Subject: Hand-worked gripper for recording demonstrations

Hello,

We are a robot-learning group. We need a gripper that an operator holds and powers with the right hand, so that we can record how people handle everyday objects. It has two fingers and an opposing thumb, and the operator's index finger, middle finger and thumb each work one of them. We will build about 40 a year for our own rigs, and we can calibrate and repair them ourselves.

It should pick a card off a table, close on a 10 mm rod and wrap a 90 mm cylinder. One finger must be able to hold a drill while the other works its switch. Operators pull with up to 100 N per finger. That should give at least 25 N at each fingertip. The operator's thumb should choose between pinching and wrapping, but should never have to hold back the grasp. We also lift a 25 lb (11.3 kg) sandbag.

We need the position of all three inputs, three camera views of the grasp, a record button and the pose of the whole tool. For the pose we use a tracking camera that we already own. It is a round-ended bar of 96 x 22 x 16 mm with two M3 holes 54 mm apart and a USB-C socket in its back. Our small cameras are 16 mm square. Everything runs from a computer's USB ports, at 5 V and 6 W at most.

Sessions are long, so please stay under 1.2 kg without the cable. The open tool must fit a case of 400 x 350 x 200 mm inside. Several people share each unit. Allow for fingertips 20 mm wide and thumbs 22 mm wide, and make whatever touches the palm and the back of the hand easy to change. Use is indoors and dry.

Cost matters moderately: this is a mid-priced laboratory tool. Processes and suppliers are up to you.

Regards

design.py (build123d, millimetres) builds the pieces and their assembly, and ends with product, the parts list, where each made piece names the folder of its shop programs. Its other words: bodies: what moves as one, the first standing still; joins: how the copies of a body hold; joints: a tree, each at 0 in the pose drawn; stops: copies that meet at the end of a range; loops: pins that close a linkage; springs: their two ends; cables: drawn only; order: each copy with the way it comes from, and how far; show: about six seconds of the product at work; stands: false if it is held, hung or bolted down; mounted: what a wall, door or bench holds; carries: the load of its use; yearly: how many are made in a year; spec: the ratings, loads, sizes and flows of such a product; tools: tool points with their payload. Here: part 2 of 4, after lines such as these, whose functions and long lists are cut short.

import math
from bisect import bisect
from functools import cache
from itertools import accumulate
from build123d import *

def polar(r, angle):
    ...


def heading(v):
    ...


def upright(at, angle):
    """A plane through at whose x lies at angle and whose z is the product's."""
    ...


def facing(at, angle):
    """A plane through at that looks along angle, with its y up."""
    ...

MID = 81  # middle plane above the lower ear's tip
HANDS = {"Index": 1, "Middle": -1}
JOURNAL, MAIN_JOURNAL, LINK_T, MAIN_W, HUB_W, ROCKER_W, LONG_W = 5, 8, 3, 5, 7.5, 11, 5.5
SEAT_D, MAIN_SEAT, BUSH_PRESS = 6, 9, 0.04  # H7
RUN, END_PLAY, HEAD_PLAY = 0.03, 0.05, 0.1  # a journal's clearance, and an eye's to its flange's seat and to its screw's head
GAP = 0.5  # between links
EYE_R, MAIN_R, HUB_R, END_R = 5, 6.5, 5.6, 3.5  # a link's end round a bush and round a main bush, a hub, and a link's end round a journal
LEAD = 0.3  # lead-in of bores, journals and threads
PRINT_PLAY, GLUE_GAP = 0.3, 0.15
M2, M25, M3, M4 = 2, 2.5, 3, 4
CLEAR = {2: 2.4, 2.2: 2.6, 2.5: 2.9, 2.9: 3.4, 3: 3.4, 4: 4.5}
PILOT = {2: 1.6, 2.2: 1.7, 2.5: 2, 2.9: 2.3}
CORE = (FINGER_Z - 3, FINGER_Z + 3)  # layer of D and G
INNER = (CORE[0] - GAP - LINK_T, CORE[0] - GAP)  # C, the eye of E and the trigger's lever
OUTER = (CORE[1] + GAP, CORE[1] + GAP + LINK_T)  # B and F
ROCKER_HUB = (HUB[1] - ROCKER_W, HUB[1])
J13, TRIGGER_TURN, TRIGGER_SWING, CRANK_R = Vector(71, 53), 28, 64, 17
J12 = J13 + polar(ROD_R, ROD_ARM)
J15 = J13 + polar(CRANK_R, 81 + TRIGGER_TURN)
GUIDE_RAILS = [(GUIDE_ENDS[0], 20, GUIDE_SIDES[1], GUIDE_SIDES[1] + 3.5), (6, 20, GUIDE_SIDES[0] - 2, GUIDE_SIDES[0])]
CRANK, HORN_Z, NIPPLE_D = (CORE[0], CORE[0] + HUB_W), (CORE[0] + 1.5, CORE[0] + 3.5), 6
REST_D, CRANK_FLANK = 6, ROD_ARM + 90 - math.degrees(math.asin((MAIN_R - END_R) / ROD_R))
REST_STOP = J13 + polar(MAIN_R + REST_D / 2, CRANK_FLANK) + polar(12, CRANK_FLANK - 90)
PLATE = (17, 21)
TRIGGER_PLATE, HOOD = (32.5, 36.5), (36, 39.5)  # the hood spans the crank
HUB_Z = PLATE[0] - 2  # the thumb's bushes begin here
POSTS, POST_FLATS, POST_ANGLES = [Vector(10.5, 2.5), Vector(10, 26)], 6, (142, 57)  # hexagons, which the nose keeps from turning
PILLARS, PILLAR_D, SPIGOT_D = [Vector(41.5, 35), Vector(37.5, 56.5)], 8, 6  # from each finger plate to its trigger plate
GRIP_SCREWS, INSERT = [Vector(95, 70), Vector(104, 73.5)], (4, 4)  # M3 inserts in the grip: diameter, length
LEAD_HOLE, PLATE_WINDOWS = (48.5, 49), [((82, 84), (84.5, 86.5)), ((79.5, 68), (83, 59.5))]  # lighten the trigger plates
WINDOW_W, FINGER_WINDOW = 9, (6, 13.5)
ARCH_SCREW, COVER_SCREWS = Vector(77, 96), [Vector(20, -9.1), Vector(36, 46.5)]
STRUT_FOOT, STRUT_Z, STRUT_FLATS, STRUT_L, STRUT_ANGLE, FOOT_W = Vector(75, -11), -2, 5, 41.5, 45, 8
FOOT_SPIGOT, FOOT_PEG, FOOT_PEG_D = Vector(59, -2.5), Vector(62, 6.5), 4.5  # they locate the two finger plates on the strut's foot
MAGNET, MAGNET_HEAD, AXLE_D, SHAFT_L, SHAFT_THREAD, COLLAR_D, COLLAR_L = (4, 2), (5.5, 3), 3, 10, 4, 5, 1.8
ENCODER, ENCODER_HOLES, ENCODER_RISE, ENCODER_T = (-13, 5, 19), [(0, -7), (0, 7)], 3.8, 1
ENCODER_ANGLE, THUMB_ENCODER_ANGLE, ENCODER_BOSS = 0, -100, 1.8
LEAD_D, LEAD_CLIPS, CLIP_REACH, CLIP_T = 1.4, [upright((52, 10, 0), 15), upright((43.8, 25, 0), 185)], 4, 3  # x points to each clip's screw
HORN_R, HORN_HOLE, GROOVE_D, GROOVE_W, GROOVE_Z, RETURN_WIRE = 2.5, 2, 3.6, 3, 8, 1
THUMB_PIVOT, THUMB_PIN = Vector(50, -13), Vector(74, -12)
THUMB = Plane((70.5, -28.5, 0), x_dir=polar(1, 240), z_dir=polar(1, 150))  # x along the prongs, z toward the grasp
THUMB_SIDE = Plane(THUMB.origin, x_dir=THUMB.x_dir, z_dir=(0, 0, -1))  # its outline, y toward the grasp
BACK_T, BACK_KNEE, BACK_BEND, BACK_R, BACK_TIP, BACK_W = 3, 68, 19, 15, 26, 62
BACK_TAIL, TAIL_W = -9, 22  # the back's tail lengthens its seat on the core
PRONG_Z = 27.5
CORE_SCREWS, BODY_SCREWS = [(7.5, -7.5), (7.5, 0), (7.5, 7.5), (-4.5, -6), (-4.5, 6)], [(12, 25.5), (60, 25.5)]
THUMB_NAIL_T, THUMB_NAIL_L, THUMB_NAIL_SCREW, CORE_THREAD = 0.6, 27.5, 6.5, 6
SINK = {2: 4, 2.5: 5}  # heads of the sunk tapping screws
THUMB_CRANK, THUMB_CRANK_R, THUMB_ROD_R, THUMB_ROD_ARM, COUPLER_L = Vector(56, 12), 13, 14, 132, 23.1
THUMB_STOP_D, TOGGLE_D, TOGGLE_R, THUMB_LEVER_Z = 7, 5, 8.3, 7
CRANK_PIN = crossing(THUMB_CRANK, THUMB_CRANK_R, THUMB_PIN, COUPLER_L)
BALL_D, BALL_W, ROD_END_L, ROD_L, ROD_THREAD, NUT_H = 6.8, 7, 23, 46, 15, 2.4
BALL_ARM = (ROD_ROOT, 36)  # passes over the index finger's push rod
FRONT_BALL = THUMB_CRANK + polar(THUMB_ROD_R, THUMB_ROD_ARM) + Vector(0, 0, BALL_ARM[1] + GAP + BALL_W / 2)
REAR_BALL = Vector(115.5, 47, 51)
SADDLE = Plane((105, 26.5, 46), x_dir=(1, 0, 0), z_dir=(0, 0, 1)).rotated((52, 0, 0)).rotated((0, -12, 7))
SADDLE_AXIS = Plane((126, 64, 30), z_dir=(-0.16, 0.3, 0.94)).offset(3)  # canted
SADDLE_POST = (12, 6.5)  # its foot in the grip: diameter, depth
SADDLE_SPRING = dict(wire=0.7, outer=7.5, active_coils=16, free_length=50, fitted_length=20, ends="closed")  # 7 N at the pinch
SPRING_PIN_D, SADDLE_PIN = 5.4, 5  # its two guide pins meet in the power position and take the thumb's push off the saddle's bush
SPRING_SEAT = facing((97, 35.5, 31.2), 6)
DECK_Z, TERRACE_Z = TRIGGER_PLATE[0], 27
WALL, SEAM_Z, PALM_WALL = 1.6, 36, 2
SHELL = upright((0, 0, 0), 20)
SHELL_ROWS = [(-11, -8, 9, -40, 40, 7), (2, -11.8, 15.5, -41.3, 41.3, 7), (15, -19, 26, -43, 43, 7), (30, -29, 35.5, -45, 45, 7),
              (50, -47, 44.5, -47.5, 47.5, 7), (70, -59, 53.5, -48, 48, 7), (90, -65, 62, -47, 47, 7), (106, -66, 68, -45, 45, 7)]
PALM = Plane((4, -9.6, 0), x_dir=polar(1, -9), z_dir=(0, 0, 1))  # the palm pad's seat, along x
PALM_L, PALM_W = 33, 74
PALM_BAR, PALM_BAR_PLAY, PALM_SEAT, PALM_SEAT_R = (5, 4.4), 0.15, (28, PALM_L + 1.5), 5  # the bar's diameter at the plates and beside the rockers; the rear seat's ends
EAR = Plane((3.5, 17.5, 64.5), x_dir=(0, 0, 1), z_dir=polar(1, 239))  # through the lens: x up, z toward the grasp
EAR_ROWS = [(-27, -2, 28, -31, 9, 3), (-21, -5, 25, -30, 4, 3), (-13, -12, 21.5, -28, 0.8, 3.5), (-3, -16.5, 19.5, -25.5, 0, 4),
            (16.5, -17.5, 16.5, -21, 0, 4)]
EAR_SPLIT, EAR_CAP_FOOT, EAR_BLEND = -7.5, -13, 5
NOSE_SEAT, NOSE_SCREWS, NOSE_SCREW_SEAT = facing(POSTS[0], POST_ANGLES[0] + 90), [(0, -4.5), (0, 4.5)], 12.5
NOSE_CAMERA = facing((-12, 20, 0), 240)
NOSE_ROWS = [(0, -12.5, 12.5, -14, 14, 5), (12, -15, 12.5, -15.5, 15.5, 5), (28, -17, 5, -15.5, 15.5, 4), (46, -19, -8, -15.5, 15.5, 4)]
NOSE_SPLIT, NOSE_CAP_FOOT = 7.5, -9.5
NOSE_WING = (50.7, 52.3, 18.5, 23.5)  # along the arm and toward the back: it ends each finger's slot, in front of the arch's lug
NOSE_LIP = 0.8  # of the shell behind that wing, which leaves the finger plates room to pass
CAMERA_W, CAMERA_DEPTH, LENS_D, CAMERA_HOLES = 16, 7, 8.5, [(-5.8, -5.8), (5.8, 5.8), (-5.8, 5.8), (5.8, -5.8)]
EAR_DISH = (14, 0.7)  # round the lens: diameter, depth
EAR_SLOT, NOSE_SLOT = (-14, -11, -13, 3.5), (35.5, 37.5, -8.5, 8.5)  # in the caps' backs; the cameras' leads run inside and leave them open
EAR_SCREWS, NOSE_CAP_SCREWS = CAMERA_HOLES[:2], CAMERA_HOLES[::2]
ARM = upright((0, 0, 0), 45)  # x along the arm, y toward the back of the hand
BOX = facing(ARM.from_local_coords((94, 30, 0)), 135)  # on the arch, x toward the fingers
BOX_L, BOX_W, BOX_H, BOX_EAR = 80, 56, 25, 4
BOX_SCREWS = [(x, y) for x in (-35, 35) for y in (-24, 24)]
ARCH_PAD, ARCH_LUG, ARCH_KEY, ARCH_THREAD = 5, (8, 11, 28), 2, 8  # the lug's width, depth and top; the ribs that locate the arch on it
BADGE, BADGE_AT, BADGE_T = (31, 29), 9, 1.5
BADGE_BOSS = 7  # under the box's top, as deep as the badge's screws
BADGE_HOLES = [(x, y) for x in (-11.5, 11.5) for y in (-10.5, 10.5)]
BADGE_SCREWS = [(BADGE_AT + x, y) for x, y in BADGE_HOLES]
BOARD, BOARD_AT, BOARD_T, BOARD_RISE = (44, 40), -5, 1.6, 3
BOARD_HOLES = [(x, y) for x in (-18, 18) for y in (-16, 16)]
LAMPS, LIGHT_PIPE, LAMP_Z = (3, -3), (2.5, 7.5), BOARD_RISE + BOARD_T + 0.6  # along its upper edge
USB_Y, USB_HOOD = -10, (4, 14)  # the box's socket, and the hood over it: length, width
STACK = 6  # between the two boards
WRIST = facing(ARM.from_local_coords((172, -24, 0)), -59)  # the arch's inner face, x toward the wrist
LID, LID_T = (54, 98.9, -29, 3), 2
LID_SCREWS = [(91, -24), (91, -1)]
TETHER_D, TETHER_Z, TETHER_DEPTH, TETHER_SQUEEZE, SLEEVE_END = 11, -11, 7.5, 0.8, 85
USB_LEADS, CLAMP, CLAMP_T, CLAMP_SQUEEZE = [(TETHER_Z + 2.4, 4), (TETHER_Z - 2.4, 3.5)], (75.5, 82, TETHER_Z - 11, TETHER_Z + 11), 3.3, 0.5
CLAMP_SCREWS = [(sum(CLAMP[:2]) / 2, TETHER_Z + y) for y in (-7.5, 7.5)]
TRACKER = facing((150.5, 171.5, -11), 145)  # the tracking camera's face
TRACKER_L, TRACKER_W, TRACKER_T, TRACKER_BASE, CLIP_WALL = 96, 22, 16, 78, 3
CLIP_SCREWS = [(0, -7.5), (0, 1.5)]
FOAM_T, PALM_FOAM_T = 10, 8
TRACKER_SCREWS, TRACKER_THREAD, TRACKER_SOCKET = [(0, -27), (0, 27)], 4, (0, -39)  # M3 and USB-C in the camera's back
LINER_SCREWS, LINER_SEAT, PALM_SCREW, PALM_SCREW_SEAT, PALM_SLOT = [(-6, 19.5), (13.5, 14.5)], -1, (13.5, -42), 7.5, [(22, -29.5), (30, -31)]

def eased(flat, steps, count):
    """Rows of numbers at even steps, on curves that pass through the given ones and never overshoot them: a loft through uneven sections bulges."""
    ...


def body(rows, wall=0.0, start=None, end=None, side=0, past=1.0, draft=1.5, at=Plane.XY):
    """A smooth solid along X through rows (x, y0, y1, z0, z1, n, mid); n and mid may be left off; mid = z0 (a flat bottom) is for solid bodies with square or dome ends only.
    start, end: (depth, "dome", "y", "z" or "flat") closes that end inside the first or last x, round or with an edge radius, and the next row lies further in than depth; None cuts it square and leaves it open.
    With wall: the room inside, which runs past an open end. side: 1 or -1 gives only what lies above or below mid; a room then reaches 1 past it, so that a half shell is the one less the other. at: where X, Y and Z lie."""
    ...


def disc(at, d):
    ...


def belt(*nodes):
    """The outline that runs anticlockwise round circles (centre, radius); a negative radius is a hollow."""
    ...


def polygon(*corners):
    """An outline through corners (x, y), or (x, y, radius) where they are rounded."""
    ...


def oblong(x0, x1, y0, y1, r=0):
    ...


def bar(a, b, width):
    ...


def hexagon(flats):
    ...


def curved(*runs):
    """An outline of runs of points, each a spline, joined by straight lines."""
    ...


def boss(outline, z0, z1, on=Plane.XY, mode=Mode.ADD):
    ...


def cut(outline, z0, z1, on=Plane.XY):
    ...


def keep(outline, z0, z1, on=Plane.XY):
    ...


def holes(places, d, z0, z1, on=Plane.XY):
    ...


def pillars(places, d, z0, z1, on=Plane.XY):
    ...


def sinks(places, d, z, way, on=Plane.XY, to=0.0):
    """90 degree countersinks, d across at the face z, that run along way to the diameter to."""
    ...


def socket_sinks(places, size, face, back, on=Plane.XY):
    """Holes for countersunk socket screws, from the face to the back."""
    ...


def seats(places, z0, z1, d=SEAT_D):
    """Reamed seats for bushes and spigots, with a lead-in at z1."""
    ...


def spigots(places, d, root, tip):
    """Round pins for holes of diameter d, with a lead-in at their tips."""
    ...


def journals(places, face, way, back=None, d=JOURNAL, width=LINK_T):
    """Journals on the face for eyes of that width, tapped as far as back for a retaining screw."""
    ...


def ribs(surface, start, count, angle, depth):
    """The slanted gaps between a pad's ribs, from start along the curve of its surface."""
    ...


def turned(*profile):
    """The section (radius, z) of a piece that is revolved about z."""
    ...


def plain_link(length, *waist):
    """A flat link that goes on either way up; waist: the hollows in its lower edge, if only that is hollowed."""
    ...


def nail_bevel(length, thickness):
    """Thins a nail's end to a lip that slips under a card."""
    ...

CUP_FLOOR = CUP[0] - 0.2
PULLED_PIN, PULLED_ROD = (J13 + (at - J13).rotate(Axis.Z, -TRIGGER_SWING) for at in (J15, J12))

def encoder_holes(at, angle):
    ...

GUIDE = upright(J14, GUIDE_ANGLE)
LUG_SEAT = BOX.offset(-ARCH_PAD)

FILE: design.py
def make_lead_clip():
    """Its groove is shallower than the lead, which it presses on the plate."""
    with BuildPart() as part:
        boss(oblong(-2.2, CLIP_REACH + 2.5, -2.5, 2.5, 1), 0, CLIP_T)
        cut(bar((0, -1), (0, LEAD_D / 2 - 0.25), LEAD_D + 0.1), -3, 3, Plane.XZ)
        holes([(CLIP_REACH, 0)], CLEAR[M2], 0, CLIP_T)
    return part.part


def trigger_outline():
    return belt((COVER_SCREWS[1], 3.5), (PILLARS[0], 5), ((58, 30), -9), (REST_STOP, 3.5), ((101, 57), -8), (GRIP_SCREWS[1], 4), (ARCH_SCREW, 4), (J15, 10), ((48, 69), -6), (PILLARS[1], 5))


def hood_outline():
    """It stops short of the button's box."""
    return trigger_outline() & polygon((57, 30), (88, 30), (87, 51, 6), (91.7, 62, 3), (88.3, 75.5, 3), (70, 82, 10), (52, 82), (55, 66, 10))


@cache
def make_index_trigger_plate():
    """The crank's journal hangs from its hood, and the magnet shaft passes through it. One wall of the crank's pocket is its stop at rest."""
    (low, high), eye, end = TRIGGER_PLATE, MAIN_R + GAP, END_R + GAP
    with BuildPart() as part:
        boss(trigger_outline(), low, high)
        boss(hood_outline(), high, HOOD[1])
        for rail in GUIDE_RAILS:
            boss(oblong(*rail, 0.8), CRANK[0] + 0.3, low, GUIDE)
        cut(belt((J12, end), (REST_STOP, -REST_D / 2), (PULLED_PIN, eye), (J13 + polar(2, heading(J15 - J13) - TRIGGER_SWING / 2), CRANK_R + eye - 1.9), (J15, eye), (PULLED_ROD, end)), low, HOOD[0])
        journals([J13], HOOD[0], -1, None, MAIN_JOURNAL, HUB_W)
        holes([J13], CLEAR[M3], CUP_FLOOR, HOOD[1])
        holes([J13], COLLAR_D + 0.5, CUP_FLOOR + SHAFT_L - END_PLAY, HOOD[1])
        holes([J15], 11.5, *HOOD)  # for the lever's screw
        seats(PILLARS, high, low, SPIGOT_D)
        holes(GRIP_SCREWS, CLEAR[M3], low, high)
        holes([ARCH_SCREW, COVER_SCREWS[1]], M25, low, high)
        holes(encoder_holes(J13, ENCODER_ANGLE), M2, *HOOD)
        holes([LEAD_HOLE], WINDOW_W, low, high)
        for ends in PLATE_WINDOWS:
            cut(bar(*ends, WINDOW_W), low, HOOD[1])
    return part.part


POST_L, POST_THREAD = 2 * PLATE[0], 5
STRUT_THREAD, STRUT_TAP, STRUT_SEAT = 7, 8, 4  # its stem, its tapped end, and the grip's wall behind it
SLEEVE, SLEEVE_FLANGE = (3.1, 4.5), (8, 1.5)  # through that wall: bore and outside; its flange's diameter and thickness
FOOT_FLAT, FOOT_BORE = 3, 12  # its shoulder's seat, and the thread through the foot
STRUT = facing(STRUT_FOOT + Vector(0, 0, STRUT_Z), STRUT_ANGLE).offset(FOOT_FLAT)
STRUT_WALL = STRUT.offset(STRUT_L + SLEEVE_FLANGE[1])
STRUT_RELIEF, SHAFT_RELIEF, CHAMFER, MAGNET_PLAY = (3, 1.5), (1.9, 1.1), 0.5, 0.05  # reliefs: diameter, width


def hexagon_bar(flats, length):
    """Chamfered at both ends; two of its flats face along y."""
    r, corner = flats / 2 - LEAD, flats / math.sqrt(3) + 0.1
    boss(hexagon(flats), 0, length)
    revolve(turned((0, 0), (r, 0), (corner, corner - r), (corner, length - corner + r), (r, length), (0, length)), Axis.Z, mode=Mode.INTERSECT)


def post_blank():
    hexagon_bar(POST_FLATS, POST_L)
    holes([(0, 0)], M3, 0, POST_THREAD)
    holes([(0, 0)], M3, POST_L - POST_THREAD, POST_L)


def make_post():
    """Grooved for the hooks of both return springs."""
    with BuildPart() as part:
        post_blank()
        for hand in HANDS.values():
            cut(disc((0, 0), 2 * POST_FLATS) - disc((0, 0), GROOVE_D), -GROOVE_W / 2, GROOVE_W / 2, Plane.XY.offset(POST_L / 2 + hand * GROOVE_Z))
    return part.part


def make_palm_post():
    """Cross-tapped for the nose's two screws."""
    with BuildPart() as part:
        post_blank()
        holes(NOSE_SCREWS, M2, -POST_FLATS, POST_FLATS, facing((0, 0, POST_L / 2), 90))
    return part.part


@cache
def make_strut_foot():
    """A column that spaces and locates the two finger plates, with an arm for the strut."""
    r, end = FOOT_W / 2, upright(STRUT_FOOT, STRUT_ANGLE).from_local_coords
    with BuildPart() as part:
        boss(belt((FOOT_SPIGOT, r), (FOOT_PEG, 3)), -PLATE[0], PLATE[0])
        boss(belt((FOOT_SPIGOT, r), (end((-1.5, -1)), 3), (end((FOOT_FLAT - 1, -3)), 1), (end((FOOT_FLAT + 6, 6)), -6), (FOOT_PEG, 3)), STRUT_Z - r, STRUT_Z + r)
        for hand in HANDS.values():
            tip = hand * (PLATE[1] - 0.1)
            spigots([FOOT_SPIGOT], SPIGOT_D, hand * PLATE[0], tip)
            spigots([FOOT_PEG], FOOT_PEG_D, hand * PLATE[0], tip - hand)
            holes([FOOT_SPIGOT], M4, tip - hand * 7, tip)
        holes([(0, 0)], M4, -FOOT_BORE, 0, STRUT)
    return part.part


def make_strut():
    """Ties the grip to the frame, with 370 N at the full load: M4 at its front end, tapped M3 at its rear."""
    t, (neck, width) = M4 / 2, STRUT_RELIEF
    with BuildPart() as part:
        hexagon_bar(STRUT_FLATS, STRUT_L)
        revolve(turned((0, -STRUT_THREAD), (t - CHAMFER, -STRUT_THREAD), (t, CHAMFER - STRUT_THREAD), (t, -width), (neck / 2, -width), (neck / 2, 0), (0, 0)), Axis.Z)
        holes([(0, 0)], M3, STRUT_L - STRUT_TAP, STRUT_L)
    return part.part


def make_strut_sleeve():
    """The strut's screw clamps on it, metal to metal; its flange and the screw's wide head bear on the grip with 11 MPa."""
    bore, r, (flange, t) = SLEEVE[0] / 2, SLEEVE[1] / 2, SLEEVE_FLANGE
    with BuildPart() as part:
        revolve(turned((bore, -t), (flange / 2, -t), (flange / 2, 0), (r, 0), (r, STRUT_SEAT - 0.2), (r - 0.2, STRUT_SEAT), (bore, STRUT_SEAT)), Axis.Z)
    return part.part


def make_magnet_shaft():
    """A shoulder screw whose head holds an encoder's magnet; z = 0 is the end of the shoulder."""
    t, top, (flats, h), (neck, width) = M25 / 2, SHAFT_L, MAGNET_HEAD, SHAFT_RELIEF
    with BuildPart() as part:
        revolve(turned((0, -SHAFT_THREAD), (t - LEAD, -SHAFT_THREAD), (t, LEAD - SHAFT_THREAD), (t, -width), (neck / 2, -width), (neck / 2, 0), (AXLE_D / 2, 0), (AXLE_D / 2, top),
                       (COLLAR_D / 2, top), (COLLAR_D / 2, top + COLLAR_L), (0, top + COLLAR_L)), Axis.Z)
        boss(hexagon(flats), top + COLLAR_L, top + h)
        holes([(0, 0)], MAGNET[0] + MAGNET_PLAY, top + h - MAGNET[1], top + h)
    return part.part


def make_encoder_mount():
    """A bridge round the magnet that holds the encoder's chip over it."""
    with BuildPart() as part:
        boss(oblong(-2.5, 5, -ENCODER[2] / 2, ENCODER[2] / 2, 1.5), 0, 1.5)
        pillars(ENCODER_HOLES, 4.6, 0, ENCODER_RISE)
        cut(bar((-5, 0), (0, 0), MAGNET_HEAD[0] + 1.7), 0, 1.5)
        holes(ENCODER_HOLES, CLEAR[M2], 0, ENCODER_RISE)
    return part.part


def make_encoder_board():
    with BuildPart() as part:
        boss(oblong(ENCODER[0], ENCODER[1], -ENCODER[2] / 2 - 0.5, ENCODER[2] / 2 + 0.5, 1), 0, ENCODER_T)
        holes(ENCODER_HOLES, 2.2, 0, ENCODER_T)
    return part.part


# Thumb

PRONG_ROWS = [(-12, -6, 34.5, -1.5, 26, (4, 4), 8), (2, -6, 35, -1.5, 30.8, (4, 4), 8), (13, -6, 35, -1.5, 28.4, (3.6, 4), 8), (22, -4, 35, -1.5, 21.5, (3.4, 4), 7),
              (31, -1, 35, -1.5, 16.5, (3.2, 4), 6), (42, 6, 34.8, -1.5, 14.5, (3, 4), 5.5), (55, 13.5, 34.4, -1.5, 13.8, (3, 4), 5), (70, 19, 33.6, -1.5, 13.4, (3, 4), 5),
              (83, 22, 33, 2.5, 13.4, (3, 5), 7.5), (92, 24, 31.5, 6.5, 11, (3, 5), 8.7)]
THUMB_SEAM = [(-14, 20), (-1, 17.5), (9.5, 11.5), (21, 9.3), (35, 8.4), (58, 6.5), (72, 7), (81.5, 8.8)]
THUMB_ROOT = [(30, -9.5), (74, -20), (74, 5), (30, 5)]  # what lies under the covers
FORK = [(-3, [(12, 0), (72, -23), (72, 23)]), (18, [(38, 0), (88, -19), (88, 19)])]  # the V between the prongs, at the back and at the pad
THUMB_POCKETS = [([(1.5, 17), (8.5, 17), (8.5, 30), (1.5, 30)], 9), ([(16.5, 3.5), (34, 10), (34, 30), (16.5, 30)], 6.5), ([(36, 11), (55.5, 18.5), (55.5, 30), (36, 30)], 4.8)]  # under the back
THUMB_FACE = [(row[0], row[4]) for row in PRONG_ROWS]
CORE_W = HUB_Z - GAP
CORE_NOSE, CORE_R = 11.5, 3  # the centre and radius of the core's front corner
BEND_START = BACK_KNEE - BACK_R * math.tan(math.radians(BACK_BEND / 2))
THUMB_TIP = Plane(THUMB.from_local_coords((BACK_KNEE, 0, 0)), x_dir=polar(1, 240 - BACK_BEND), z_dir=polar(1, 150 - BACK_BEND))
TIP_EDGES = (20, BACK_W / 2, 24, BACK_W / 2)  # a prong's two edges at the knee, and at its end


def thumb_point(along, out):
    return THUMB_SIDE.from_local_coords((along, out))


def thumb_outline(*runs):
    return curved(*[[thumb_point(*p) for p in run] for run in runs])


THUMB_SLOTS = [(7.5, CORE_W + 0.3, PLATE[1] + 1.8), (10.5, -40, -CORE_W - 0.3)]  # for the upper plate, and for the lower one with its encoder


def thumb_slot(radius):
    return belt(((30, -19), 1), (THUMB_PIVOT, radius), ((76, -18.5), 1), ((76, 0), 1), ((30, 0), 1))


@cache
def thumb_skin():
    with BuildPart() as part:
        add(body(PRONG_ROWS, draft=0, at=THUMB))
        keep(oblong(0, 73, -120, 0), 0, 40)
        cut(polygon(*THUMB_ROOT), 0, 40)
        holes([THUMB_PIVOT], 6, 0, 40)
        mirror(about=Plane.XY)
        loft([THUMB.offset(out) * polygon(*corners) for out, corners in FORK], mode=Mode.SUBTRACT)
        for radius, z0, z1 in THUMB_SLOTS:
            cut(thumb_slot(radius), z0, z1)
    return part.part


def knee_line(out):
    """The back's inner face, raised by out on the bent tip."""
    tip = lambda s: (BACK_KNEE + s * math.cos(math.radians(BACK_BEND)) - out * math.sin(math.radians(BACK_BEND)), s * math.sin(math.radians(BACK_BEND)) + out * math.cos(math.radians(BACK_BEND)))
    return [(-16, 0), (BACK_KNEE - 2, 0), tip(2), tip(32)]


def behind_back():
    return polygon(*[tuple(thumb_point(*p))[:2] for p in [*knee_line(THUMB_NAIL_T), (100, -10), (-16, -10)]])


def core_outline(play=0.0, rear=BACK_TAIL):
    return belt((THUMB_PIVOT, 5 + play), (thumb_point(CORE_NOSE, CORE_R), CORE_R + play), (thumb_point(rear, CORE_R), CORE_R + play))


def blue_side():
    return thumb_outline(THUMB_SEAM, [(84.5, 7.5)], [(85.5, -10)], [(-14, -10)])


def both_prongs(places):
    return [(x, side * y) for x, y in places for side in (1, -1)]


@cache
def make_thumb_body():
    with BuildPart() as part:
        add(thumb_skin())
        keep(blue_side(), -40, 40)
        cut(behind_back(), -40, 40)
        cut(core_outline(0.3, -35), -CORE_W - 0.3, CORE_W + 0.3)
        cut(oblong(0, CORE_NOSE + CORE_R + PRINT_PLAY, -CORE_W - PRINT_PLAY, CORE_W + PRINT_PLAY), 0, CORE_R, THUMB)  # the core's pocket runs out square to the back
        for corners, depth in THUMB_POCKETS:
            for side in (1, -1):
                cut(polygon(*[(x, side * y, 1.5) for x, y in corners]), 0, depth, THUMB)
        holes(both_prongs(BODY_SCREWS), PILOT[2.5], -1, 8, THUMB)  # the front pair goes through, under the pad
        holes(both_prongs([(THUMB_NAIL_SCREW, PRONG_Z)]), PILOT[2], 0, 8, THUMB_TIP)
    return part.part


THUMB_RIB_ANGLE = 20
PAD_WEB = 1.5  # left between the ribs' gaps and the core's pocket


@cache
def make_thumb_pad():
    face = [thumb_point(*p) for p in THUMB_FACE]
    web = Solid.extrude(Pos(0, 0, -CORE_W - PRINT_PLAY) * core_outline(PRINT_PLAY + PAD_WEB, -35), (0, 0, 2 * (CORE_W + PRINT_PLAY)))
    with BuildPart() as part:
        add(thumb_skin())
        cut(blue_side(), -40, 40)
        cut(behind_back(), -40, 40)
        cut(core_outline(0.3, -35), -CORE_W - 0.3, CORE_W + 0.3)
        add([Solid.extrude(Pos(0, 0, -40) * gap, (0, 0, 80)) - web for gap in ribs(face, 23, 29, THUMB_RIB_ANGLE, lambda k: max(8 - 0.5 * k, 3.8))], mode=Mode.SUBTRACT)
    return part.part


def back_outline():
    """The V of the back, from its root to where the bend begins."""
    inner, outer = TIP_EDGES[:2]
    return polygon((0, -outer, 2), (BEND_START, -outer), (BEND_START, -inner), (BEND_START - 3, -inner), (11, 0, 2.5), (BEND_START - 3, inner), (BEND_START, inner), (BEND_START, outer), (0, outer, 2),
                   (0, TAIL_W / 2, 3), (BACK_TAIL, TAIL_W / 2, 3), (BACK_TAIL, -TAIL_W / 2, 3), (0, -TAIL_W / 2, 3))


def prong_outline(side, start, length):
    a, b, c, d = TIP_EDGES
    return polygon((start, side * a), (4, side * a), (length, side * c, 3), (length, side * d, 3), (start, side * b))


@cache
def make_thumb_back():
    run = BACK_KNEE - BEND_START
    hinge = Axis(THUMB.from_local_coords((BEND_START, 0, BACK_R)), THUMB.y_dir)
    with BuildPart() as part:
        boss(back_outline(), -BACK_T, 0, THUMB)
        for side in (1, -1):
            edge = [THUMB.from_local_coords((BEND_START, side * y, z)) for y, z in zip(TIP_EDGES[:2] + TIP_EDGES[1::-1], (0, 0, -BACK_T, -BACK_T))]
            add(Solid.revolve(Face(Wire.make_polygon(edge)), BACK_BEND, Axis(hinge.position, -hinge.direction)))
            boss(prong_outline(side, run, BACK_TIP), -BACK_T, 0, THUMB_TIP)
        socket_sinks(CORE_SCREWS, M3, -BACK_T, 0, THUMB)
        holes(both_prongs(BODY_SCREWS), CLEAR[M25], -BACK_T, 0, THUMB)
        sinks(both_prongs(BODY_SCREWS), SINK[M25], -BACK_T, 1, THUMB, CLEAR[M25])
        holes(both_prongs([(THUMB_NAIL_SCREW, PRONG_Z)]), CLEAR[M2], -BACK_T, 0, THUMB_TIP)
        sinks(both_prongs([(THUMB_NAIL_SCREW, PRONG_Z)]), SINK[M2], -BACK_T, 1, THUMB_TIP, CLEAR[M2])
    return part.part


def make_thumb_nail():
    with BuildPart() as part:
        boss(polygon((3, -3.5, 1), (THUMB_NAIL_L, -3.5, 3), (THUMB_NAIL_L, 3.5, 3), (3, 3.5, 1)), 0, THUMB_NAIL_T)
        holes([(THUMB_NAIL_SCREW, 0)], CLEAR[M2], 0, THUMB_NAIL_T)
        nail_bevel(THUMB_NAIL_L, THUMB_NAIL_T)
    return part.part


SHAFT_BORE, SHAFT_SEAT, CORE_BORE = AXLE_D + 0.1, SHAFT_L - PLATE[1] - END_PLAY, 14


@cache
def make_thumb_core():
    """The thumb's hub between the finger plates, with the lever for the coupler."""
    with BuildPart() as part:
        boss(core_outline(), -TAIL_W / 2, TAIL_W / 2)
        pillars([THUMB_PIVOT], 2 * EYE_R - 0.4, -CORE_W, 0)
        boss(belt((THUMB_PIVOT, EYE_R), (thumb_point(BACK_TAIL, 3), 3), (THUMB_PIN, EYE_R)), THUMB_LEVER_Z, CORE_W)
        pillars([THUMB_PIN], 7, CORE_W, INNER[0] - GAP)
        journals([THUMB_PIN], INNER[0] - GAP, 1, INNER[0] - 4)
        for way in (1, -1):
            spigots([THUMB_PIVOT], JOURNAL, way * CORE_W, way * (PLATE[1] + END_PLAY))
        holes([THUMB_PIVOT], SHAFT_BORE, -PLATE[1] - END_PLAY, SHAFT_SEAT)
        holes([THUMB_PIVOT], M25, SHAFT_SEAT, SHAFT_SEAT + SHAFT_THREAD + 1.5)
        holes([thumb_point(-0.7, 14)], CORE_BORE, -CORE_W, CORE_W)
        holes(CORE_SCREWS, M3, 0, CORE_THREAD, THUMB)
    return part.part

@cache
def make_thumb_crank():
    """Its arm and the coupler lie in line at the pinch; the other arm takes the rod's ball."""
    ball = Vector(FRONT_BALL.X, FRONT_BALL.Y)
    with BuildPart() as part:
        boss(bar(THUMB_CRANK, CRANK_PIN, 2 * END_R), *CORE)
        pillars([THUMB_CRANK], 2 * EYE_R, *CORE)
        boss(belt((THUMB_CRANK, 6), (ball, END_R)), *BALL_ARM)
        holes([THUMB_CRANK], 8.6, CORE[1], BALL_ARM[1])
        seats([THUMB_CRANK], *CORE[::-1])
        journals([CRANK_PIN], CORE[0], -1, CORE[1])
        pillars([ball], 4.6, BALL_ARM[1], FRONT_BALL.Z - BALL_W / 2)
        holes([ball], M3, BALL_ARM[0], FRONT_BALL.Z)
    return part.part


def make_coupler():
    return plain_link(COUPLER_L)


def make_thumb_rod():
    """M3 at both ends."""
    with BuildPart() as part:
        r = M3 / 2
        revolve(turned((0, 0), (r - CHAMFER, 0), (r, CHAMFER), (r, ROD_L - CHAMFER), (r - CHAMFER, ROD_L), (0, ROD_L)), Axis.Z)
    return part.part


SADDLE_OUTLINE = [(0, 0, 1), (10, -2.5, 6), (15, -6, 3), (21.5, -5, 2), (22, -11.3, 2), (3.6, -12, 9.5), (3.4, -37.3, 13), (22, -37, 2), (21, -44, 2), (0, -42.6, 1)]
SADDLE_T = 11


@cache
def make_saddle():
    """The thumb's trigger: a saddle on an arm, with the rod's ball on top and its spring's seat below."""
    seat = REAR_BALL - Vector(0, 0, BALL_W / 2)
    spring = SPRING_SEAT.offset(SADDLE_SPRING["fitted_length"])
    with BuildPart() as part:
        boss(polygon(*SADDLE_OUTLINE), -SADDLE_T, 0, SADDLE)
        fillet(part.faces().sort_by(Axis(SADDLE.origin, SADDLE.z_dir))[-1].edges(), 0.9)
        loft([SADDLE.offset(-2) * oblong(0.3, 15, -11, -2.6, 1.5), facing(seat + Vector(0.5, 4, -6.5), -90) * oblong(-4.5, 4.5, -5, 5, 1.5)])
        boss(belt(((0, 0), 7.5), (SADDLE_AXIS.to_local_coords(seat).project_to_plane(Plane.XY) + Vector(0, 2), 4)), 0, MAIN_W + 1, SADDLE_AXIS)
        pillars([(seat.X, seat.Y)], 8.5, 37, seat.Z - 1.5)
        pillars([(seat.X, seat.Y)], 5.4, 40, seat.Z)
        boss(belt(((0, 0), 3.7), ((0, 10), 4)), 0, 6.5, spring)
        pillars([(0, 0)], SPRING_PIN_D, -SADDLE_PIN, 0, spring)
        holes([(seat.X, seat.Y)], PILOT[2.9], seat.Z - 9, seat.Z)
        holes([(0, 0)], MAIN_SEAT, 0, MAIN_W, SADDLE_AXIS)
        holes([(0, 0)], 12, MAIN_W, MAIN_W + 1, SADDLE_AXIS)
        sinks([(0, 0)], MAIN_SEAT + 2 * LEAD, 0, 1, SADDLE_AXIS, MAIN_SEAT)
    return part.part


SADDLE_POST_TOP, SADDLE_THREAD = MAIN_W + HEAD_PLAY, 7


def make_saddle_post():
    """The saddle's journal, on a wide foot that spreads the thumb's side load into the grip."""
    (d, depth), j, t, top = SADDLE_POST, (MAIN_JOURNAL - RUN) / 2, M4 / 2, SADDLE_POST_TOP
    with BuildPart() as part:
        revolve(turned((0, -depth), (d / 2 - LEAD, -depth), (d / 2, LEAD - depth), (d / 2, -GAP), (j, -GAP), (j, top - LEAD), (j - LEAD, top),
                       (t, top), (t, top - SADDLE_THREAD), (0, top - SADDLE_THREAD)), Axis.Z)
    return part.part


# Front shell: a nose between two covers, each with a camera ear and its cap

SHELL_NOSE, CAP_SEAT = (4.5, "flat"), 5
FINGER_SLOT = [(1, -6.9), (-4.3, -6.9), (-7, -11), (-30, 0), (5, 62), (22, 47, 3), (22, 20)]
THUMB_LOBE, BACK_LOBE = [(69, -24.5), (76, -24.7), (84, -20), (88.5, -9), (86.5, 2)], [(79.5, 50), (79.5, 60), (77, 80)]
UNDER_ARCH = [[(58, 74)], [(42, 60.3)], [(29, 58)], [(20, 120)], [(130, 120)], [(130, -40)], [(43.5, -40)], [(43.5, -16)]]
# Over the thumb a bead behind the rim ends the wall in a flat land: its width, the rim's line in plan, and the land in x and z
RIM_W, RIM_PLAN = 1.5, [UNDER_ARCH[-1][0], THUMB_LOBE[0], (74, -25.1), (79, -23.7)]
RIM_FOOT = [(42, 36.2), (51, 39.2), (60, 40.6), (69, 39.5), (74, 40.1), (80, 43)]
UPPER_LOBES = [[*THUMB_LOBE, (79, 11), (68, 21), (60, 23.5)], [(54.5, 25), (52.5, 28.5), (55, 32.5)], [(73, 41), *BACK_LOBE], *UNDER_ARCH]
LOWER_LOBES = [[*THUMB_LOBE, (81, 14), (77, 30), *BACK_LOBE], *UNDER_ARCH]


@cache
def shell_body(wall=0.0):
    return body(SHELL_ROWS, wall, start=SHELL_NOSE, draft=0, at=SHELL)


@cache
def ear_body(wall=0.0):
    return body([(x, -y1, -y0, *rest) for x, y0, y1, *rest in EAR_ROWS], wall, end=(7, "flat"), draft=0, at=EAR)


def cap_side():
    return Solid.extrude(EAR.offset(EAR_SPLIT) * oblong(EAR_CAP_FOOT, 40, -40, 40), EAR.z_dir * -40)


def camera_seat(on, screws):
    """Posts that carry a camera module behind its window."""
    pillars(screws, 4.4, -CAMERA_DEPTH, -1, on)
    holes([(0, 0)], LENS_D + 0.4, -CAMERA_DEPTH, 3, on)
    holes(screws, PILOT[2.2], -CAMERA_DEPTH, -1.2, on)


def camera_cap(skin, side, on, screws, slot):
    """The part of a camera's pod that lies on side; its two screws also hold the camera."""
    back = -CAMERA_DEPTH - 1.6
    with BuildPart() as part:
        pillars(screws, 4.4, back - 3, back, on)
        pillars(screws, 7, -40, back - 2.5, on)
        add(skin(WALL / 2), mode=Mode.INTERSECT)
        add((skin() - skin(WALL)) & side)
        holes(screws, CLEAR[2.2], -45, back, on)
        holes(screws, 4.6, -45, -CAMERA_DEPTH - CAP_SEAT, on)
        cut(*slot)
    return part.part


def rim_bead():
    (front, _), (rear, _) = RIM_PLAN[0], RIM_PLAN[-1]
    with BuildPart() as part:
        boss(polygon((front, -30), *[(x, y + RIM_W) for x, y in RIM_PLAN], (rear, -30)), SEAM_Z, 50)
        keep(curved(RIM_FOOT, [(RIM_FOOT[-1][0], 50), (RIM_FOOT[0][0], 50)]), 0, 30, Plane.XZ)
        add(shell_body(WALL / 2), mode=Mode.INTERSECT)
    return part.part


@cache
def cover_blank():
    bead = rim_bead()
    with BuildPart() as part:
        add(shell_body())
        add(ear_body())
        fillet([e for e in part.edges(Select.NEW) if e.bounding_box().min.Z > SEAM_Z], EAR_BLEND)
        keep(oblong(-40, 140, -60, 140), SEAM_Z, MID + 5)
        add(shell_body(WALL), mode=Mode.SUBTRACT)
        add(ear_body(WALL) & Solid.make_box(200, 200, 60, Plane((-100, -100, 48.5))), mode=Mode.SUBTRACT)
        add(cap_side(), mode=Mode.SUBTRACT)
        add(bead)
        cut(polygon(*FINGER_SLOT), SEAM_Z - 1, OUTER[1] + 1.8)
        camera_seat(EAR, EAR_SCREWS)
        add(EAR * Solid.make_cone(LENS_D / 2, EAR_DISH[0] - LENS_D / 2, 2 * EAR_DISH[1], Plane.XY.offset(-EAR_DISH[1])), mode=Mode.SUBTRACT)
        cut(bar((17, 32.5), (23.5, 31), 4), SEAM_Z, 52)
        holes(PILLARS[1:], 12, SEAM_Z, TRIGGER_PLATE[1] + 2.7)
        add(Solid.make_cylinder(3, 6, Plane(COVER_SCREWS[0] + Vector(0, 0, SEAM_Z))) & shell_body(WALL / 2))
        cut(oblong(0, PALM_L + 0.5, -15, 0), SEAM_Z, PALM_W / 2 + 0.3, PALM)
        add(Solid.make_cylinder(3.75, 15, Plane(COVER_SCREWS[1] + Vector(0, 0, TRIGGER_PLATE[1]))) & shell_body(WALL / 2))
        holes(COVER_SCREWS[:1], CLEAR[2.2], SEAM_Z, 45)
        holes(COVER_SCREWS[:1], 4.6, SEAM_Z + 2, 46)
        holes(COVER_SCREWS[1:], CLEAR[M25], SEAM_Z, 50)
        holes(COVER_SCREWS[1:], 5, TRIGGER_PLATE[1] + 4, 52)
    return part.part


@cache
def make_upper_cover():
    """Slotted for the thumb's rod."""
    with BuildPart() as part:
        add(cover_blank())
        cut(curved(*UPPER_LOBES), 30, 60)
    return part.part


@cache
def make_lower_cover():
    with BuildPart() as part:
        add(cover_blank())
        cut(curved(*LOWER_LOBES), 30, 60)
        mirror(about=Plane.XY, mode=Mode.REPLACE)
    return part.part


@cache
def make_upper_ear_cap():
    return camera_cap(ear_body, cap_side(), EAR, EAR_SCREWS, (oblong(*EAR_SLOT, 0.8), -40, -20, EAR))


NOSE_AXIS = upright(NOSE_CAMERA.origin, 60)


@cache
def bump(wall=0.0):
    return body(NOSE_ROWS, wall, start=(3.5, "flat"), end=(3.5, "flat"), draft=0, at=NOSE_AXIS)


def nose_cap_side():
    return Solid.extrude(NOSE_AXIS.offset(-20) * oblong(NOSE_SPLIT, 50, NOSE_CAP_FOOT, 20), (0, 0, 40))


@cache
def make_nose_cap():
    return camera_cap(bump, nose_cap_side(), NOSE_CAMERA, NOSE_CAP_SCREWS, (oblong(*NOSE_SLOT, 0.8), -20, 9, facing(NOSE_AXIS.origin, -30)))


@cache
def make_nose():
    """The palm, the wall between the fingers with the middle camera's bump, and the shell's back."""
    half_bar = [(PALM_BAR[0] / 2, PLATE[1] + GAP), (PALM_BAR[1] / 2, ROCKER_HUB[0] - 2 * GAP), (PALM_BAR[1] / 2, SEAM_Z), (0, SEAM_Z)]  # its slopes lead the plates on
    with BuildPart() as part:
        add(shell_body())
        add(bump())
        add([shell_body(WALL), bump(WALL), nose_cap_side()], mode=Mode.SUBTRACT)
        cut(oblong(3.3, 43, -20, -5, 1), -12, 12, NOSE_AXIS)
        keep(polygon((-40, -40), (38.5, -40), (38.5, 0), (32, 51), (30.5, 58), (20, 71), (-40, 71)), -SEAM_Z, SEAM_Z)
        boss(oblong(-1, PALM_L + 1.5, 0, PALM_WALL), -SEAM_Z, SEAM_Z, PALM)
        cut(polygon((0, 0), (PALM_L + 1.5, 0), (PALM_L + 1.5, 5), (PALM_L + 6, 5), (PALM_L + 6, -15), (0, -15)), -SEAM_Z, SEAM_Z, PALM)
        revolve(Pos(COVER_SCREWS[0]) * turned(*[(r, -z) for r, z in half_bar[::-1]], *half_bar), Axis(COVER_SCREWS[0], (0, 0, 1)))
        boss(belt((POSTS[0], 5), ((0.5, -6.5), 1.2), ((6, -8.4), 1.2)), -8, 8)
        boss(belt((POSTS[1], 5), ((23.5, 50), 1.2), ((19.5, 45), 1.2)), -3, 3)
        for at, angle in zip(POSTS, POST_ANGLES):
            cut(hexagon(POST_FLATS + PRINT_PLAY), -PLATE[0], PLATE[0], upright(at, angle))
        holes(NOSE_SCREWS, CLEAR[M2], -6, 20, NOSE_SEAT)
        holes(NOSE_SCREWS, 4.2, NOSE_SCREW_SEAT, 20, NOSE_SEAT)
        for hand in HANDS.values():
            cut(polygon(*FINGER_SLOT), *sorted((hand * (PLATE[0] - 0.5), hand * SEAM_Z)))
            cut(oblong(NOSE_WING[1] + NOSE_LIP, 80, 10, 30), *sorted((hand * (PLATE[0] - 0.5), hand * SEAM_Z)), ARM)
            boss(oblong(*NOSE_WING), *sorted((hand * 15, hand * (SEAM_Z - 2))), ARM)
            holes(COVER_SCREWS[:1], PILOT[2.2], hand * (SEAM_Z - 9), hand * SEAM_Z)
        camera_seat(NOSE_CAMERA, NOSE_CAP_SCREWS)
    return part.part


PALM_FACE = [(0.5, -4.5), (3, -7.2), (7, -7.8), (12, -6.9), (18.5, -6.5), (25, -6.6), (29.5, -6.9), (32.5, -4.8)]  # the curled fingertip comes within 3.5


@cache
def make_palm_pad():
    seam = [(0.3 + k * (PALM_L - 0.6) / 7, 0) for k in range(8)]
    with BuildPart() as part:
        loft([Pos(0, 0, z) * curved([seam[0], seam[-1]], [(x, y * f) for x, y in PALM_FACE[::-1]]) for z, f in ((-PALM_W / 2, 0.45), (4 - PALM_W / 2, 1), (PALM_W / 2 - 4, 1), (PALM_W / 2, 0.45))], ruled=True)
        for gap in ribs(PALM_FACE, 2.5, 11, lambda k: 60 + 4 * k, 1.6):
            cut(gap, -PALM_W, PALM_W)
    return part.part


# Arch over the back of the hand, which ends in the tether's housing
# along the arm; then (toward the back, z) of the top edge, top crease, back's top and bottom, low crease and low edge; the inner face and its crease
ARCH_FRONT = [(48, (25.5, 31.5), (27.5, 31.5), (30, 28.5), (30, -28.5), (27.5, -31.5), (25.5, -31.5), 27.5, 26.5),
              (68, (18, 45), (22, 44.5), (30, 29), (30, -29), (22, -44.5), (18, -45), 27.6, 20.5),
              (98, (7, 51.5), (20, 50.5), (30, 29), (30, -29), (20, -50.5), (12, -51), 27.6, 18.5),
              (120, (-7, 52.5), (16, 52), (30, 29), (30, -29), (17, -52), (6, -52.5), 27.4, 14),
              (137, (-26, 52), (11, 51.5), (29, 27), (29, -28), (13, -53), (-2, -54), 19, -6),
              (152, (-35, 51.5), (3, 50), (22, 24), (22, -28), (6, -54), (-11, -55), 1, -28),
              (172, (-44, 50), (-35, 48), (9, 22), (9, -28), (-4, -55), (-24, -56), -24, -41)]
ARCH_REAR = [ARCH_FRONT[-1],
             (228, (-39.5, 6), (-30, 6), (-15.5, 3), (-15.5, -29), (-30, -32), (-38, -32), -38, -38.7),
             (268, (-48.3, 5.5), (-42, 5.5), (-33, 1), (-33, -27), (-42, -31.5), (-48, -31.5), -48, -48.2)]
# The room for the two USB leads
ARCH_ROOM = [(132, (25, -27), (25, 21), (4.5, 49.6), (11.5, 49.6), (27.6, 26.5), (27.6, -27.5), (25.6, -31)),
             (141, (16.6, -31), (16.6, 16.5), (-6, 49.3), (8, 49.3), (25.4, 25.7), (25.4, -27.4), (18.5, -38.5)),
             (152, (3.4, -51), (3.4, 12), (-23, 48.6), (2, 47.9), (19.8, 23.2), (19.8, -27.4), (4.8, -51)),
             (162, (-8.6, -52.6), (-8.6, 7), (-29.5, 46.8), (-13, 46.4), (13.6, 22.2), (13.6, -27.4), (-0.3, -52.6)),
             (172, (-21.8, -53.5), (-21.8, 2.6), (-37.6, 44), (-35, 44.8), (6.8, 21), (6.8, -27.4), (-5.3, -53)),
             (228, (-36, -30), (-36, 0), (-36, 3.9), (-30.6, 3.9), (-17.7, 1.3), (-17.7, -27.8), (-30.6, -30)),
             (250, (-41.5, -29.5), (-41.5, 0), (-41.3, 3.6), (-37, 3.6), (-27.4, 0.3), (-27.4, -26.5), (-37, -29.5))]
ARCH_BACK = facing(ARM.from_local_coords((172, 9, 0)), 135 - math.degrees(math.atan2(42, 96)))
ARCH_WINDOW = [(-7, 34, 1), (1, 34, 1), (10, 9, 1), (1, 9, 1)]
BOX_LEAD, TRACKER_LEAD, PLUG_WINDOW = (-26, -2), (0, -42), (8, 14)  # windows into the housing, which pass the leads' plugs
# Gussets tie the side screws' bosses to the walls: along the arm, their four corners toward the back, and the lip's z
ARCH_GUSSETS = {1: [(110, 22.5, 24.5, 17.5, 16, 50.5), (118, 9.5, 24.5, 16, 9, 51), (126, 9.5, 23.5, 14, 6, 51), (138, 14, 19, 10.3, 1, 50.5)],
                -1: [(110, 22.5, 24.5, 18, 16, 50.5), (118, 9.5, 24.5, 16.5, 9, 51), (126, 9.5, 24, 15, 6, 51.5), (138, 16, 21.5, 12.5, 2, 52)]}
ARCH_HOLES, ARCH_HOLE_D = [(165, 30), (160, 41)], 6
LEAD_WINDOW = (19, 28, -16, 16)  # under the box
TETHER = Plane(WRIST.from_local_coords((0, TETHER_Z, -TETHER_DEPTH)), x_dir=WRIST.z_dir, z_dir=WRIST.x_dir)
CLIP_SEAT, CLIP_FOOT, CLIP_PAD = -TRACKER_T - CLIP_WALL, -28, 9
BOARD_SCREWS = [(BOARD_AT + x, y) for x, y in BOARD_HOLES]


def across_arm(u, corners):
    return Face(Wire.make_polygon([ARM.from_local_coords((u, v, z)) for v, z in corners]))


def arch_corners(u, edge, crease, top, bottom, low, foot, inner, under):
    lip = 2.4 if u < 130 else 3
    inside = [(foot[0], foot[1] + lip), (min(low[0] - 1.5, inner) if u < 160 else inner, low[1] + lip + 0.5), (inner, bottom[1] + 1), (inner, min(top[1] - 1, 18 - (u - 137) * 0.45 if u < 200 else 1)),
              (under, edge[1] - lip - 0.3), (edge[0], edge[1] - 2.4)]
    return [u, *(value for corner in (edge, crease, top, bottom, low, foot, *inside) for value in corner)]


def arch_front():
    """Facets that run between rails, one rail for each corner of the section."""
    rows = [arch_corners(*row) for row in ARCH_FRONT]
    rows = list(eased(rows, [b[0] - a[0] for a, b in zip(rows, rows[1:])], 12))
    rails = [Edge.make_spline([ARM.from_local_coords((row[0], row[k], row[k + 1])) for row in rows], parameters=[row[0] for row in rows]) for k in range(1, len(rows[0]), 2)]
    return Solid(Shell([*(Face.make_surface_from_curves(a, b) for a, b in zip(rails, rails[1:] + rails[:1])), arch_section(rows[0]), arch_section(rows[-1])])).fix()


def arch_section(row):
    return across_arm(row[0], zip(row[1::2], row[2::2]))


def lead_grooves(squeeze):
    for z, d in USB_LEADS:
        holes([(-squeeze, TETHER.to_local_coords(WRIST.from_local_coords((0, z))).Y)], d, CLAMP[0] - 1, CLAMP[1] + 2, TETHER)


@cache
def make_arch():
    x0, x1, y0, y1 = LID
    with BuildPart() as room:
        loft([across_arm(u, corners) for u, *corners in ARCH_ROOM], ruled=True)
        cut(oblong(x0 - 3, x1, -40, 10), -5, 1, WRIST)
        cut(bar(*CLIP_SCREWS, CLIP_PAD), CLIP_FOOT - 12, CLIP_FOOT, TRACKER)
        holes(LINER_SCREWS, 7, LINER_SEAT - 6, 15, WRIST)
        cut(oblong(*CLAMP), -25, -TETHER_DEPTH, WRIST)
    with BuildPart() as part:
        add(arch_front())
        loft([arch_section(arch_corners(*row)) for row in ARCH_REAR], ruled=True)
        add(room.part, mode=Mode.SUBTRACT)
        boss(oblong(-BOX_L / 2, BOX_L / 2, -BOX_W / 2, BOX_W / 2, 3), -2, 0, BOX)
        cut(oblong(-BOX_L / 2 - 0.5, BOX_L / 2 + 0.5, -BOX_W / 2 - 0.5, BOX_W / 2 + 0.5), 0, 5, BOX)
        pillars(BOX_SCREWS[:2], 7, -10, -1, BOX)
        for x, y in BOX_SCREWS[2:]:
            half = (ARCH_LUG[0] + PRINT_PLAY) / 2
            boss(oblong(x - half - 2, x + half + 2, y - 5, y + 5, 1), -ARCH_PAD - ARCH_KEY, -1, BOX)
            cut(oblong(x - half, x + half, y - 6, y + 6), -ARCH_KEY, 0, LUG_SEAT)
        pillars(BOARD_SCREWS, 5.5, -5.5, BOARD_RISE, BOX)
        holes(BOX_SCREWS[:2], PILOT[2.9], -10, 0, BOX)
        holes(BOX_SCREWS[2:], CLEAR[M3], -10, 0, BOX)
        holes(BOARD_SCREWS, PILOT[2.2], -6, BOARD_RISE, BOX)
        cut(oblong(*LEAD_WINDOW, 2), -6, 1, BOX)
        for hand in HANDS.values():
            pillars([ARCH_SCREW], 8.5, hand * TRIGGER_PLATE[1], hand * 50)
            loft([across_arm(u, [(v, hand * z) for v, z in ((low, TRIGGER_PLATE[1]), (high, TRIGGER_PLATE[1]), (top, lip), (foot, lip))]) for u, low, high, top, foot, lip in ARCH_GUSSETS[hand]], ruled=True)
            holes([ARCH_SCREW], M25 + 0.2, hand * TRIGGER_PLATE[1], hand * 60)  # a close fit
            holes([ARCH_SCREW], 5, hand * (TRIGGER_PLATE[1] + 4), hand * 60)
        cut(oblong(x0, x1 + 2, y0, y1, 1.5), -LID_T, 1, WRIST)
        cut(oblong(x0 + 2.5, 87.5, y0 + 2.5, y1 - 2.5, 2), -TETHER_DEPTH, 0, WRIST)
        cut(bar((0, 0), (10, 0), TETHER_D), CLAMP[1] + 1, 102, TETHER)
        holes(LID_SCREWS, PILOT[2], -LID_T - 8, 0, WRIST)
        lead_grooves(0)
        holes(CLAMP_SCREWS, PILOT[2.2], -TETHER_DEPTH - 7.5, -TETHER_DEPTH, WRIST)
        boss(bar(*CLIP_SCREWS, CLIP_PAD), CLIP_FOOT - 10, CLIP_FOOT, TRACKER)
        holes(CLIP_SCREWS, PILOT[2.9], CLIP_FOOT - 10.5, CLIP_FOOT, TRACKER)
        cut(Pos(BOX_LEAD) * oblong(-PLUG_WINDOW[0], PLUG_WINDOW[0], -PLUG_WINDOW[1] / 2, PLUG_WINDOW[1] / 2, 3), -6, 2, ARCH_BACK)
        cut(stadium(*PLUG_WINDOW), -36, -24, upright(TRACKER.from_local_coords((TRACKER_LEAD[0], -TRACKER.origin.Z, TRACKER_LEAD[1])), 125))
        cut(polygon(*ARCH_WINDOW), -5, 12, WRIST)
        holes([(-u, z) for u, z in ARCH_HOLES], ARCH_HOLE_D, -16, 20, facing((0, 0, 0), 135))
        holes(LINER_SCREWS, 4.6, LINER_SEAT, 15, WRIST)
        holes(LINER_SCREWS, PILOT[2.2], LINER_SEAT - 8, LINER_SEAT, WRIST)
    return part.part


@cache
def make_tether_lid():
    """Its rib squeezes the tether's sleeve."""
    x0, x1, y0, y1 = LID
    with BuildPart() as part:
        boss(oblong(x0 + 0.25, x1, y0 + 0.25, y1 - 0.25, 1.5), -LID_T, 0, WRIST)
        boss(oblong(SLEEVE_END + 1, x1, TETHER_Z - 5.2, TETHER_Z + 5.2), -TETHER_DEPTH + 3, -LID_T, WRIST)
        holes([(-TETHER_SQUEEZE, 0)], TETHER_D, 78, 102, TETHER)
        holes(LID_SCREWS, CLEAR[M2], -LID_T, 0, WRIST)
        sinks(LID_SCREWS, SINK[M2], 0, -1, WRIST, CLEAR[M2])
    return part.part


@cache
def make_lead_clamp():
    """Screwed down on its seat in the arch, it squeezes both leads."""
    with BuildPart() as part:
        boss(oblong(*CLAMP, 1), -TETHER_DEPTH, CLAMP_T - TETHER_DEPTH, WRIST)
        lead_grooves(CLAMP_SQUEEZE)
        holes(CLAMP_SCREWS, CLEAR[2.2], -TETHER_DEPTH, 0, WRIST)
    return part.part


def make_back_cushion():
    with BuildPart() as part:
        boss(polygon((-14, -9, 4), (69, -12, 3), (57, -22, 6), (63, -76, 6), (-14, -70, 6)), 0, FOAM_T)
    return part.part


def make_palm_cushion():
    with BuildPart() as part:
        boss(polygon((-10, -3, 3), (15, -3, 12), (46, -20, 25), (71, -53, 2), (65, -57, 3), (44, -57.5, 5), (1, -44, 4), (1, -14, 1), (-10, -13, 2)), 0, PALM_FOAM_T)
    return part.part


def box_body(wall):
    """The back box, or with wall its room; the corners are notched for the screws."""
    x, y, top = BOX_L / 2 - wall, BOX_W / 2 - wall, BOX_H - wall
    with BuildPart() as part:
        loft([Pos(0, 0, z) * oblong(dx - x, x - dx, dy - y, y - dy, 2.5) for z, dx, dy in ((-wall, 0, 0), (17 - wall / 2, 0, 0), (top - 1.2, 2, 6.5 - wall / 2), (top, 3.5, 9.5 - wall / 2))], ruled=True)
        for sx, sy in BOX_SCREWS:
            cut(Pos(sx + math.copysign(6, sx), sy + math.copysign(6, sy)) * oblong(-10 - wall, 10 + wall, -9.5 - wall, 9.5 + wall, 3 + wall), -wall if wall else BOX_EAR, BOX_H)
    return part.part


BOX_PLUG_L, TRACKER_PLUG_L = 29, 14
USB_Z = BOARD_RISE + 2 * BOARD_T + STACK + 1.6
BOX_SIDE, LAMP_HOLES = Plane((BOARD_AT, BOX_W / 2, LAMP_Z), x_dir=(1, 0, 0), z_dir=(0, 1, 0)), [(x, 0) for x in LAMPS]


@cache
def make_back_box():
    with BuildPart() as part:
        add(box_body(0))
        boss(oblong(-BOX_L / 2, USB_HOOD[0] - BOX_L / 2, USB_Y - USB_HOOD[1] / 2, USB_Y + USB_HOOD[1] / 2), USB_Z, BOX_H)
        add(box_body(WALL), mode=Mode.SUBTRACT)
        pillars(BADGE_SCREWS, 5, BOX_H - BADGE_BOSS, BOX_H - 1)
        holes(BADGE_SCREWS, PILOT[2], BOX_H - BADGE_BOSS, BOX_H)
        holes(BOX_SCREWS, CLEAR[2.9], 0, BOX_EAR)
        holes(LAMP_HOLES, LIGHT_PIPE[0] + GLUE_GAP, -4, 1, BOX_SIDE)
        cut(oblong(USB_Y - 6.8, USB_Y + 6.8, USB_Z - 3.8, USB_Z + 3.8, 3), -BOX_L / 2 - 1, -BOX_L / 2 + 6, Plane.YZ)
    return part.part


def make_badge():
    x, y = BADGE
    with BuildPart() as part:
        boss(oblong(-x / 2, x / 2, -y / 2, y / 2, 3), 0, BADGE_T)
        holes(BADGE_HOLES, CLEAR[M2], 0, BADGE_T)
        sinks(BADGE_HOLES, SINK[M2], BADGE_T, -1, to=CLEAR[M2])
    return part.part


def make_interface_board():
    x, y = BOARD
    with BuildPart() as part:
        boss(oblong(-x / 2, x / 2, -y / 2, y / 2, 2), 0, BOARD_T)
        holes(BOARD_HOLES, 2.7, 0, BOARD_T)
    return part.part


def stadium(width, length):
    return bar((0, (width - length) / 2), (0, (length - width) / 2), width)


CLIP_W = TRACKER_W + 2 * CLIP_WALL
LATCH = Plane(TRACKER.from_local_coords((-CLIP_W / 2, -3, 0)), x_dir=TRACKER.z_dir, z_dir=-TRACKER.x_dir)
LATCH_SCREW = (-23, 0)


@cache
def make_camera_clip():
    """Two screws draw the camera against its back."""
    with BuildPart() as part:
        boss(stadium(CLIP_W, TRACKER_L + 2 * CLIP_WALL), CLIP_SEAT, 1.5, TRACKER)
        cut(stadium(TRACKER_W + 0.5, TRACKER_L + 0.5), -TRACKER_T, 2, TRACKER)
        cut(oblong(-20, 20, -27, 27), -TRACKER_T + 2, 2, TRACKER)
        for way in (1, -1):
            cut(oblong(-7.5, 7.5, way * 33, way * 45, 4), CLIP_SEAT, 0, TRACKER)
        socket_sinks(TRACKER_SCREWS, M3, CLIP_SEAT, -TRACKER_T, TRACKER)
        boss(oblong(-CLIP_W / 2, CLIP_W / 2, -14, 8, 3), -50, CLIP_SEAT, TRACKER)
        for way in (1, -1):
            cut(oblong(way * 6.5, way * (CLIP_W / 2 - 2), -12, 6, 1), -50, CLIP_SEAT, TRACKER)
        pillars([LATCH_SCREW], 7, -9, -1, LATCH)
        cut(oblong(-120, 60, -60, 60), -60, 0.2, ARCH_BACK)
        cut(bar(*CLIP_SCREWS, CLIP_PAD + 0.6), -50, CLIP_FOOT, TRACKER)
        holes(CLIP_SCREWS, CLEAR[2.9], CLIP_FOOT, CLIP_FOOT + 4, TRACKER)
        holes(CLIP_SCREWS, 6.2, CLIP_FOOT + 4, -TRACKER_T, TRACKER)
        holes([LATCH_SCREW], PILOT[2.9], -9, 0, LATCH)
    return part.part


def make_camera_latch():
    """Hooks over the tracking camera's face."""
    with BuildPart() as part:
        boss(oblong(-28, 3, -9, 9, 1.5), 0, 3)
        boss(oblong(0, 3, -9, 9, 1.4), -6, 0)
        cut(oblong(-15, -4, -5, 5, 1), 0, 3)
        holes([LATCH_SCREW], CLEAR[2.9], 0, 3)
    return part.part


# Grip: a shield round the finger triggers' paths, with a deck under each trigger plate and the palm's plate behind

GRIP_ROWS = [(DECK_Z, (92, 75), (90, 52), (97, 43), (116, 45), (131, 57), (131, 76), (110, 81)),
             (27, (91, 77), (89.5, 46), (94, 30), (116, 33), (132, 54), (133, 77), (110, 82)),
             (17, (91, 77), (89, 42), (95, 19), (117, 26), (134, 47), (139, 76), (110, 82)),
             (-2, (91, 77), (89, 42), (97, 17.5), (119, 26), (137, 46), (142, 74), (110, 82)),
             (-21, (91, 77), (90, 43), (99, 19.5), (121, 29), (147, 46), (142, 72), (110, 82)),
             (-DECK_Z, (92, 75), (93, 50), (107, 33), (128, 37), (149, 46), (138, 70), (110, 81))]
CRADLE_PATH = [(88, 20.5), (102, 24.5), (113, 30.5), (122, 38), (130, 48), (135, 61)]
LEVER_TRACK = [(70, 32), (85, 35.5), (98, 41), (109.5, 49.5), (117, 60), (119, 72)]  # in each deck, for the lever's arm
HAND_ROOM = [(112, 49, 16), (160, 49), (160, 90), (112, 90)]  # cut from the lower deck, for the ring finger and its web
PALM_RIB = [(140, 38, -27, -50), (152, 38, -31, -49.5), (182, 43, -42, -56)]  # x, underside and edges: with a wedge on the hand's side, it carries the palm's plate
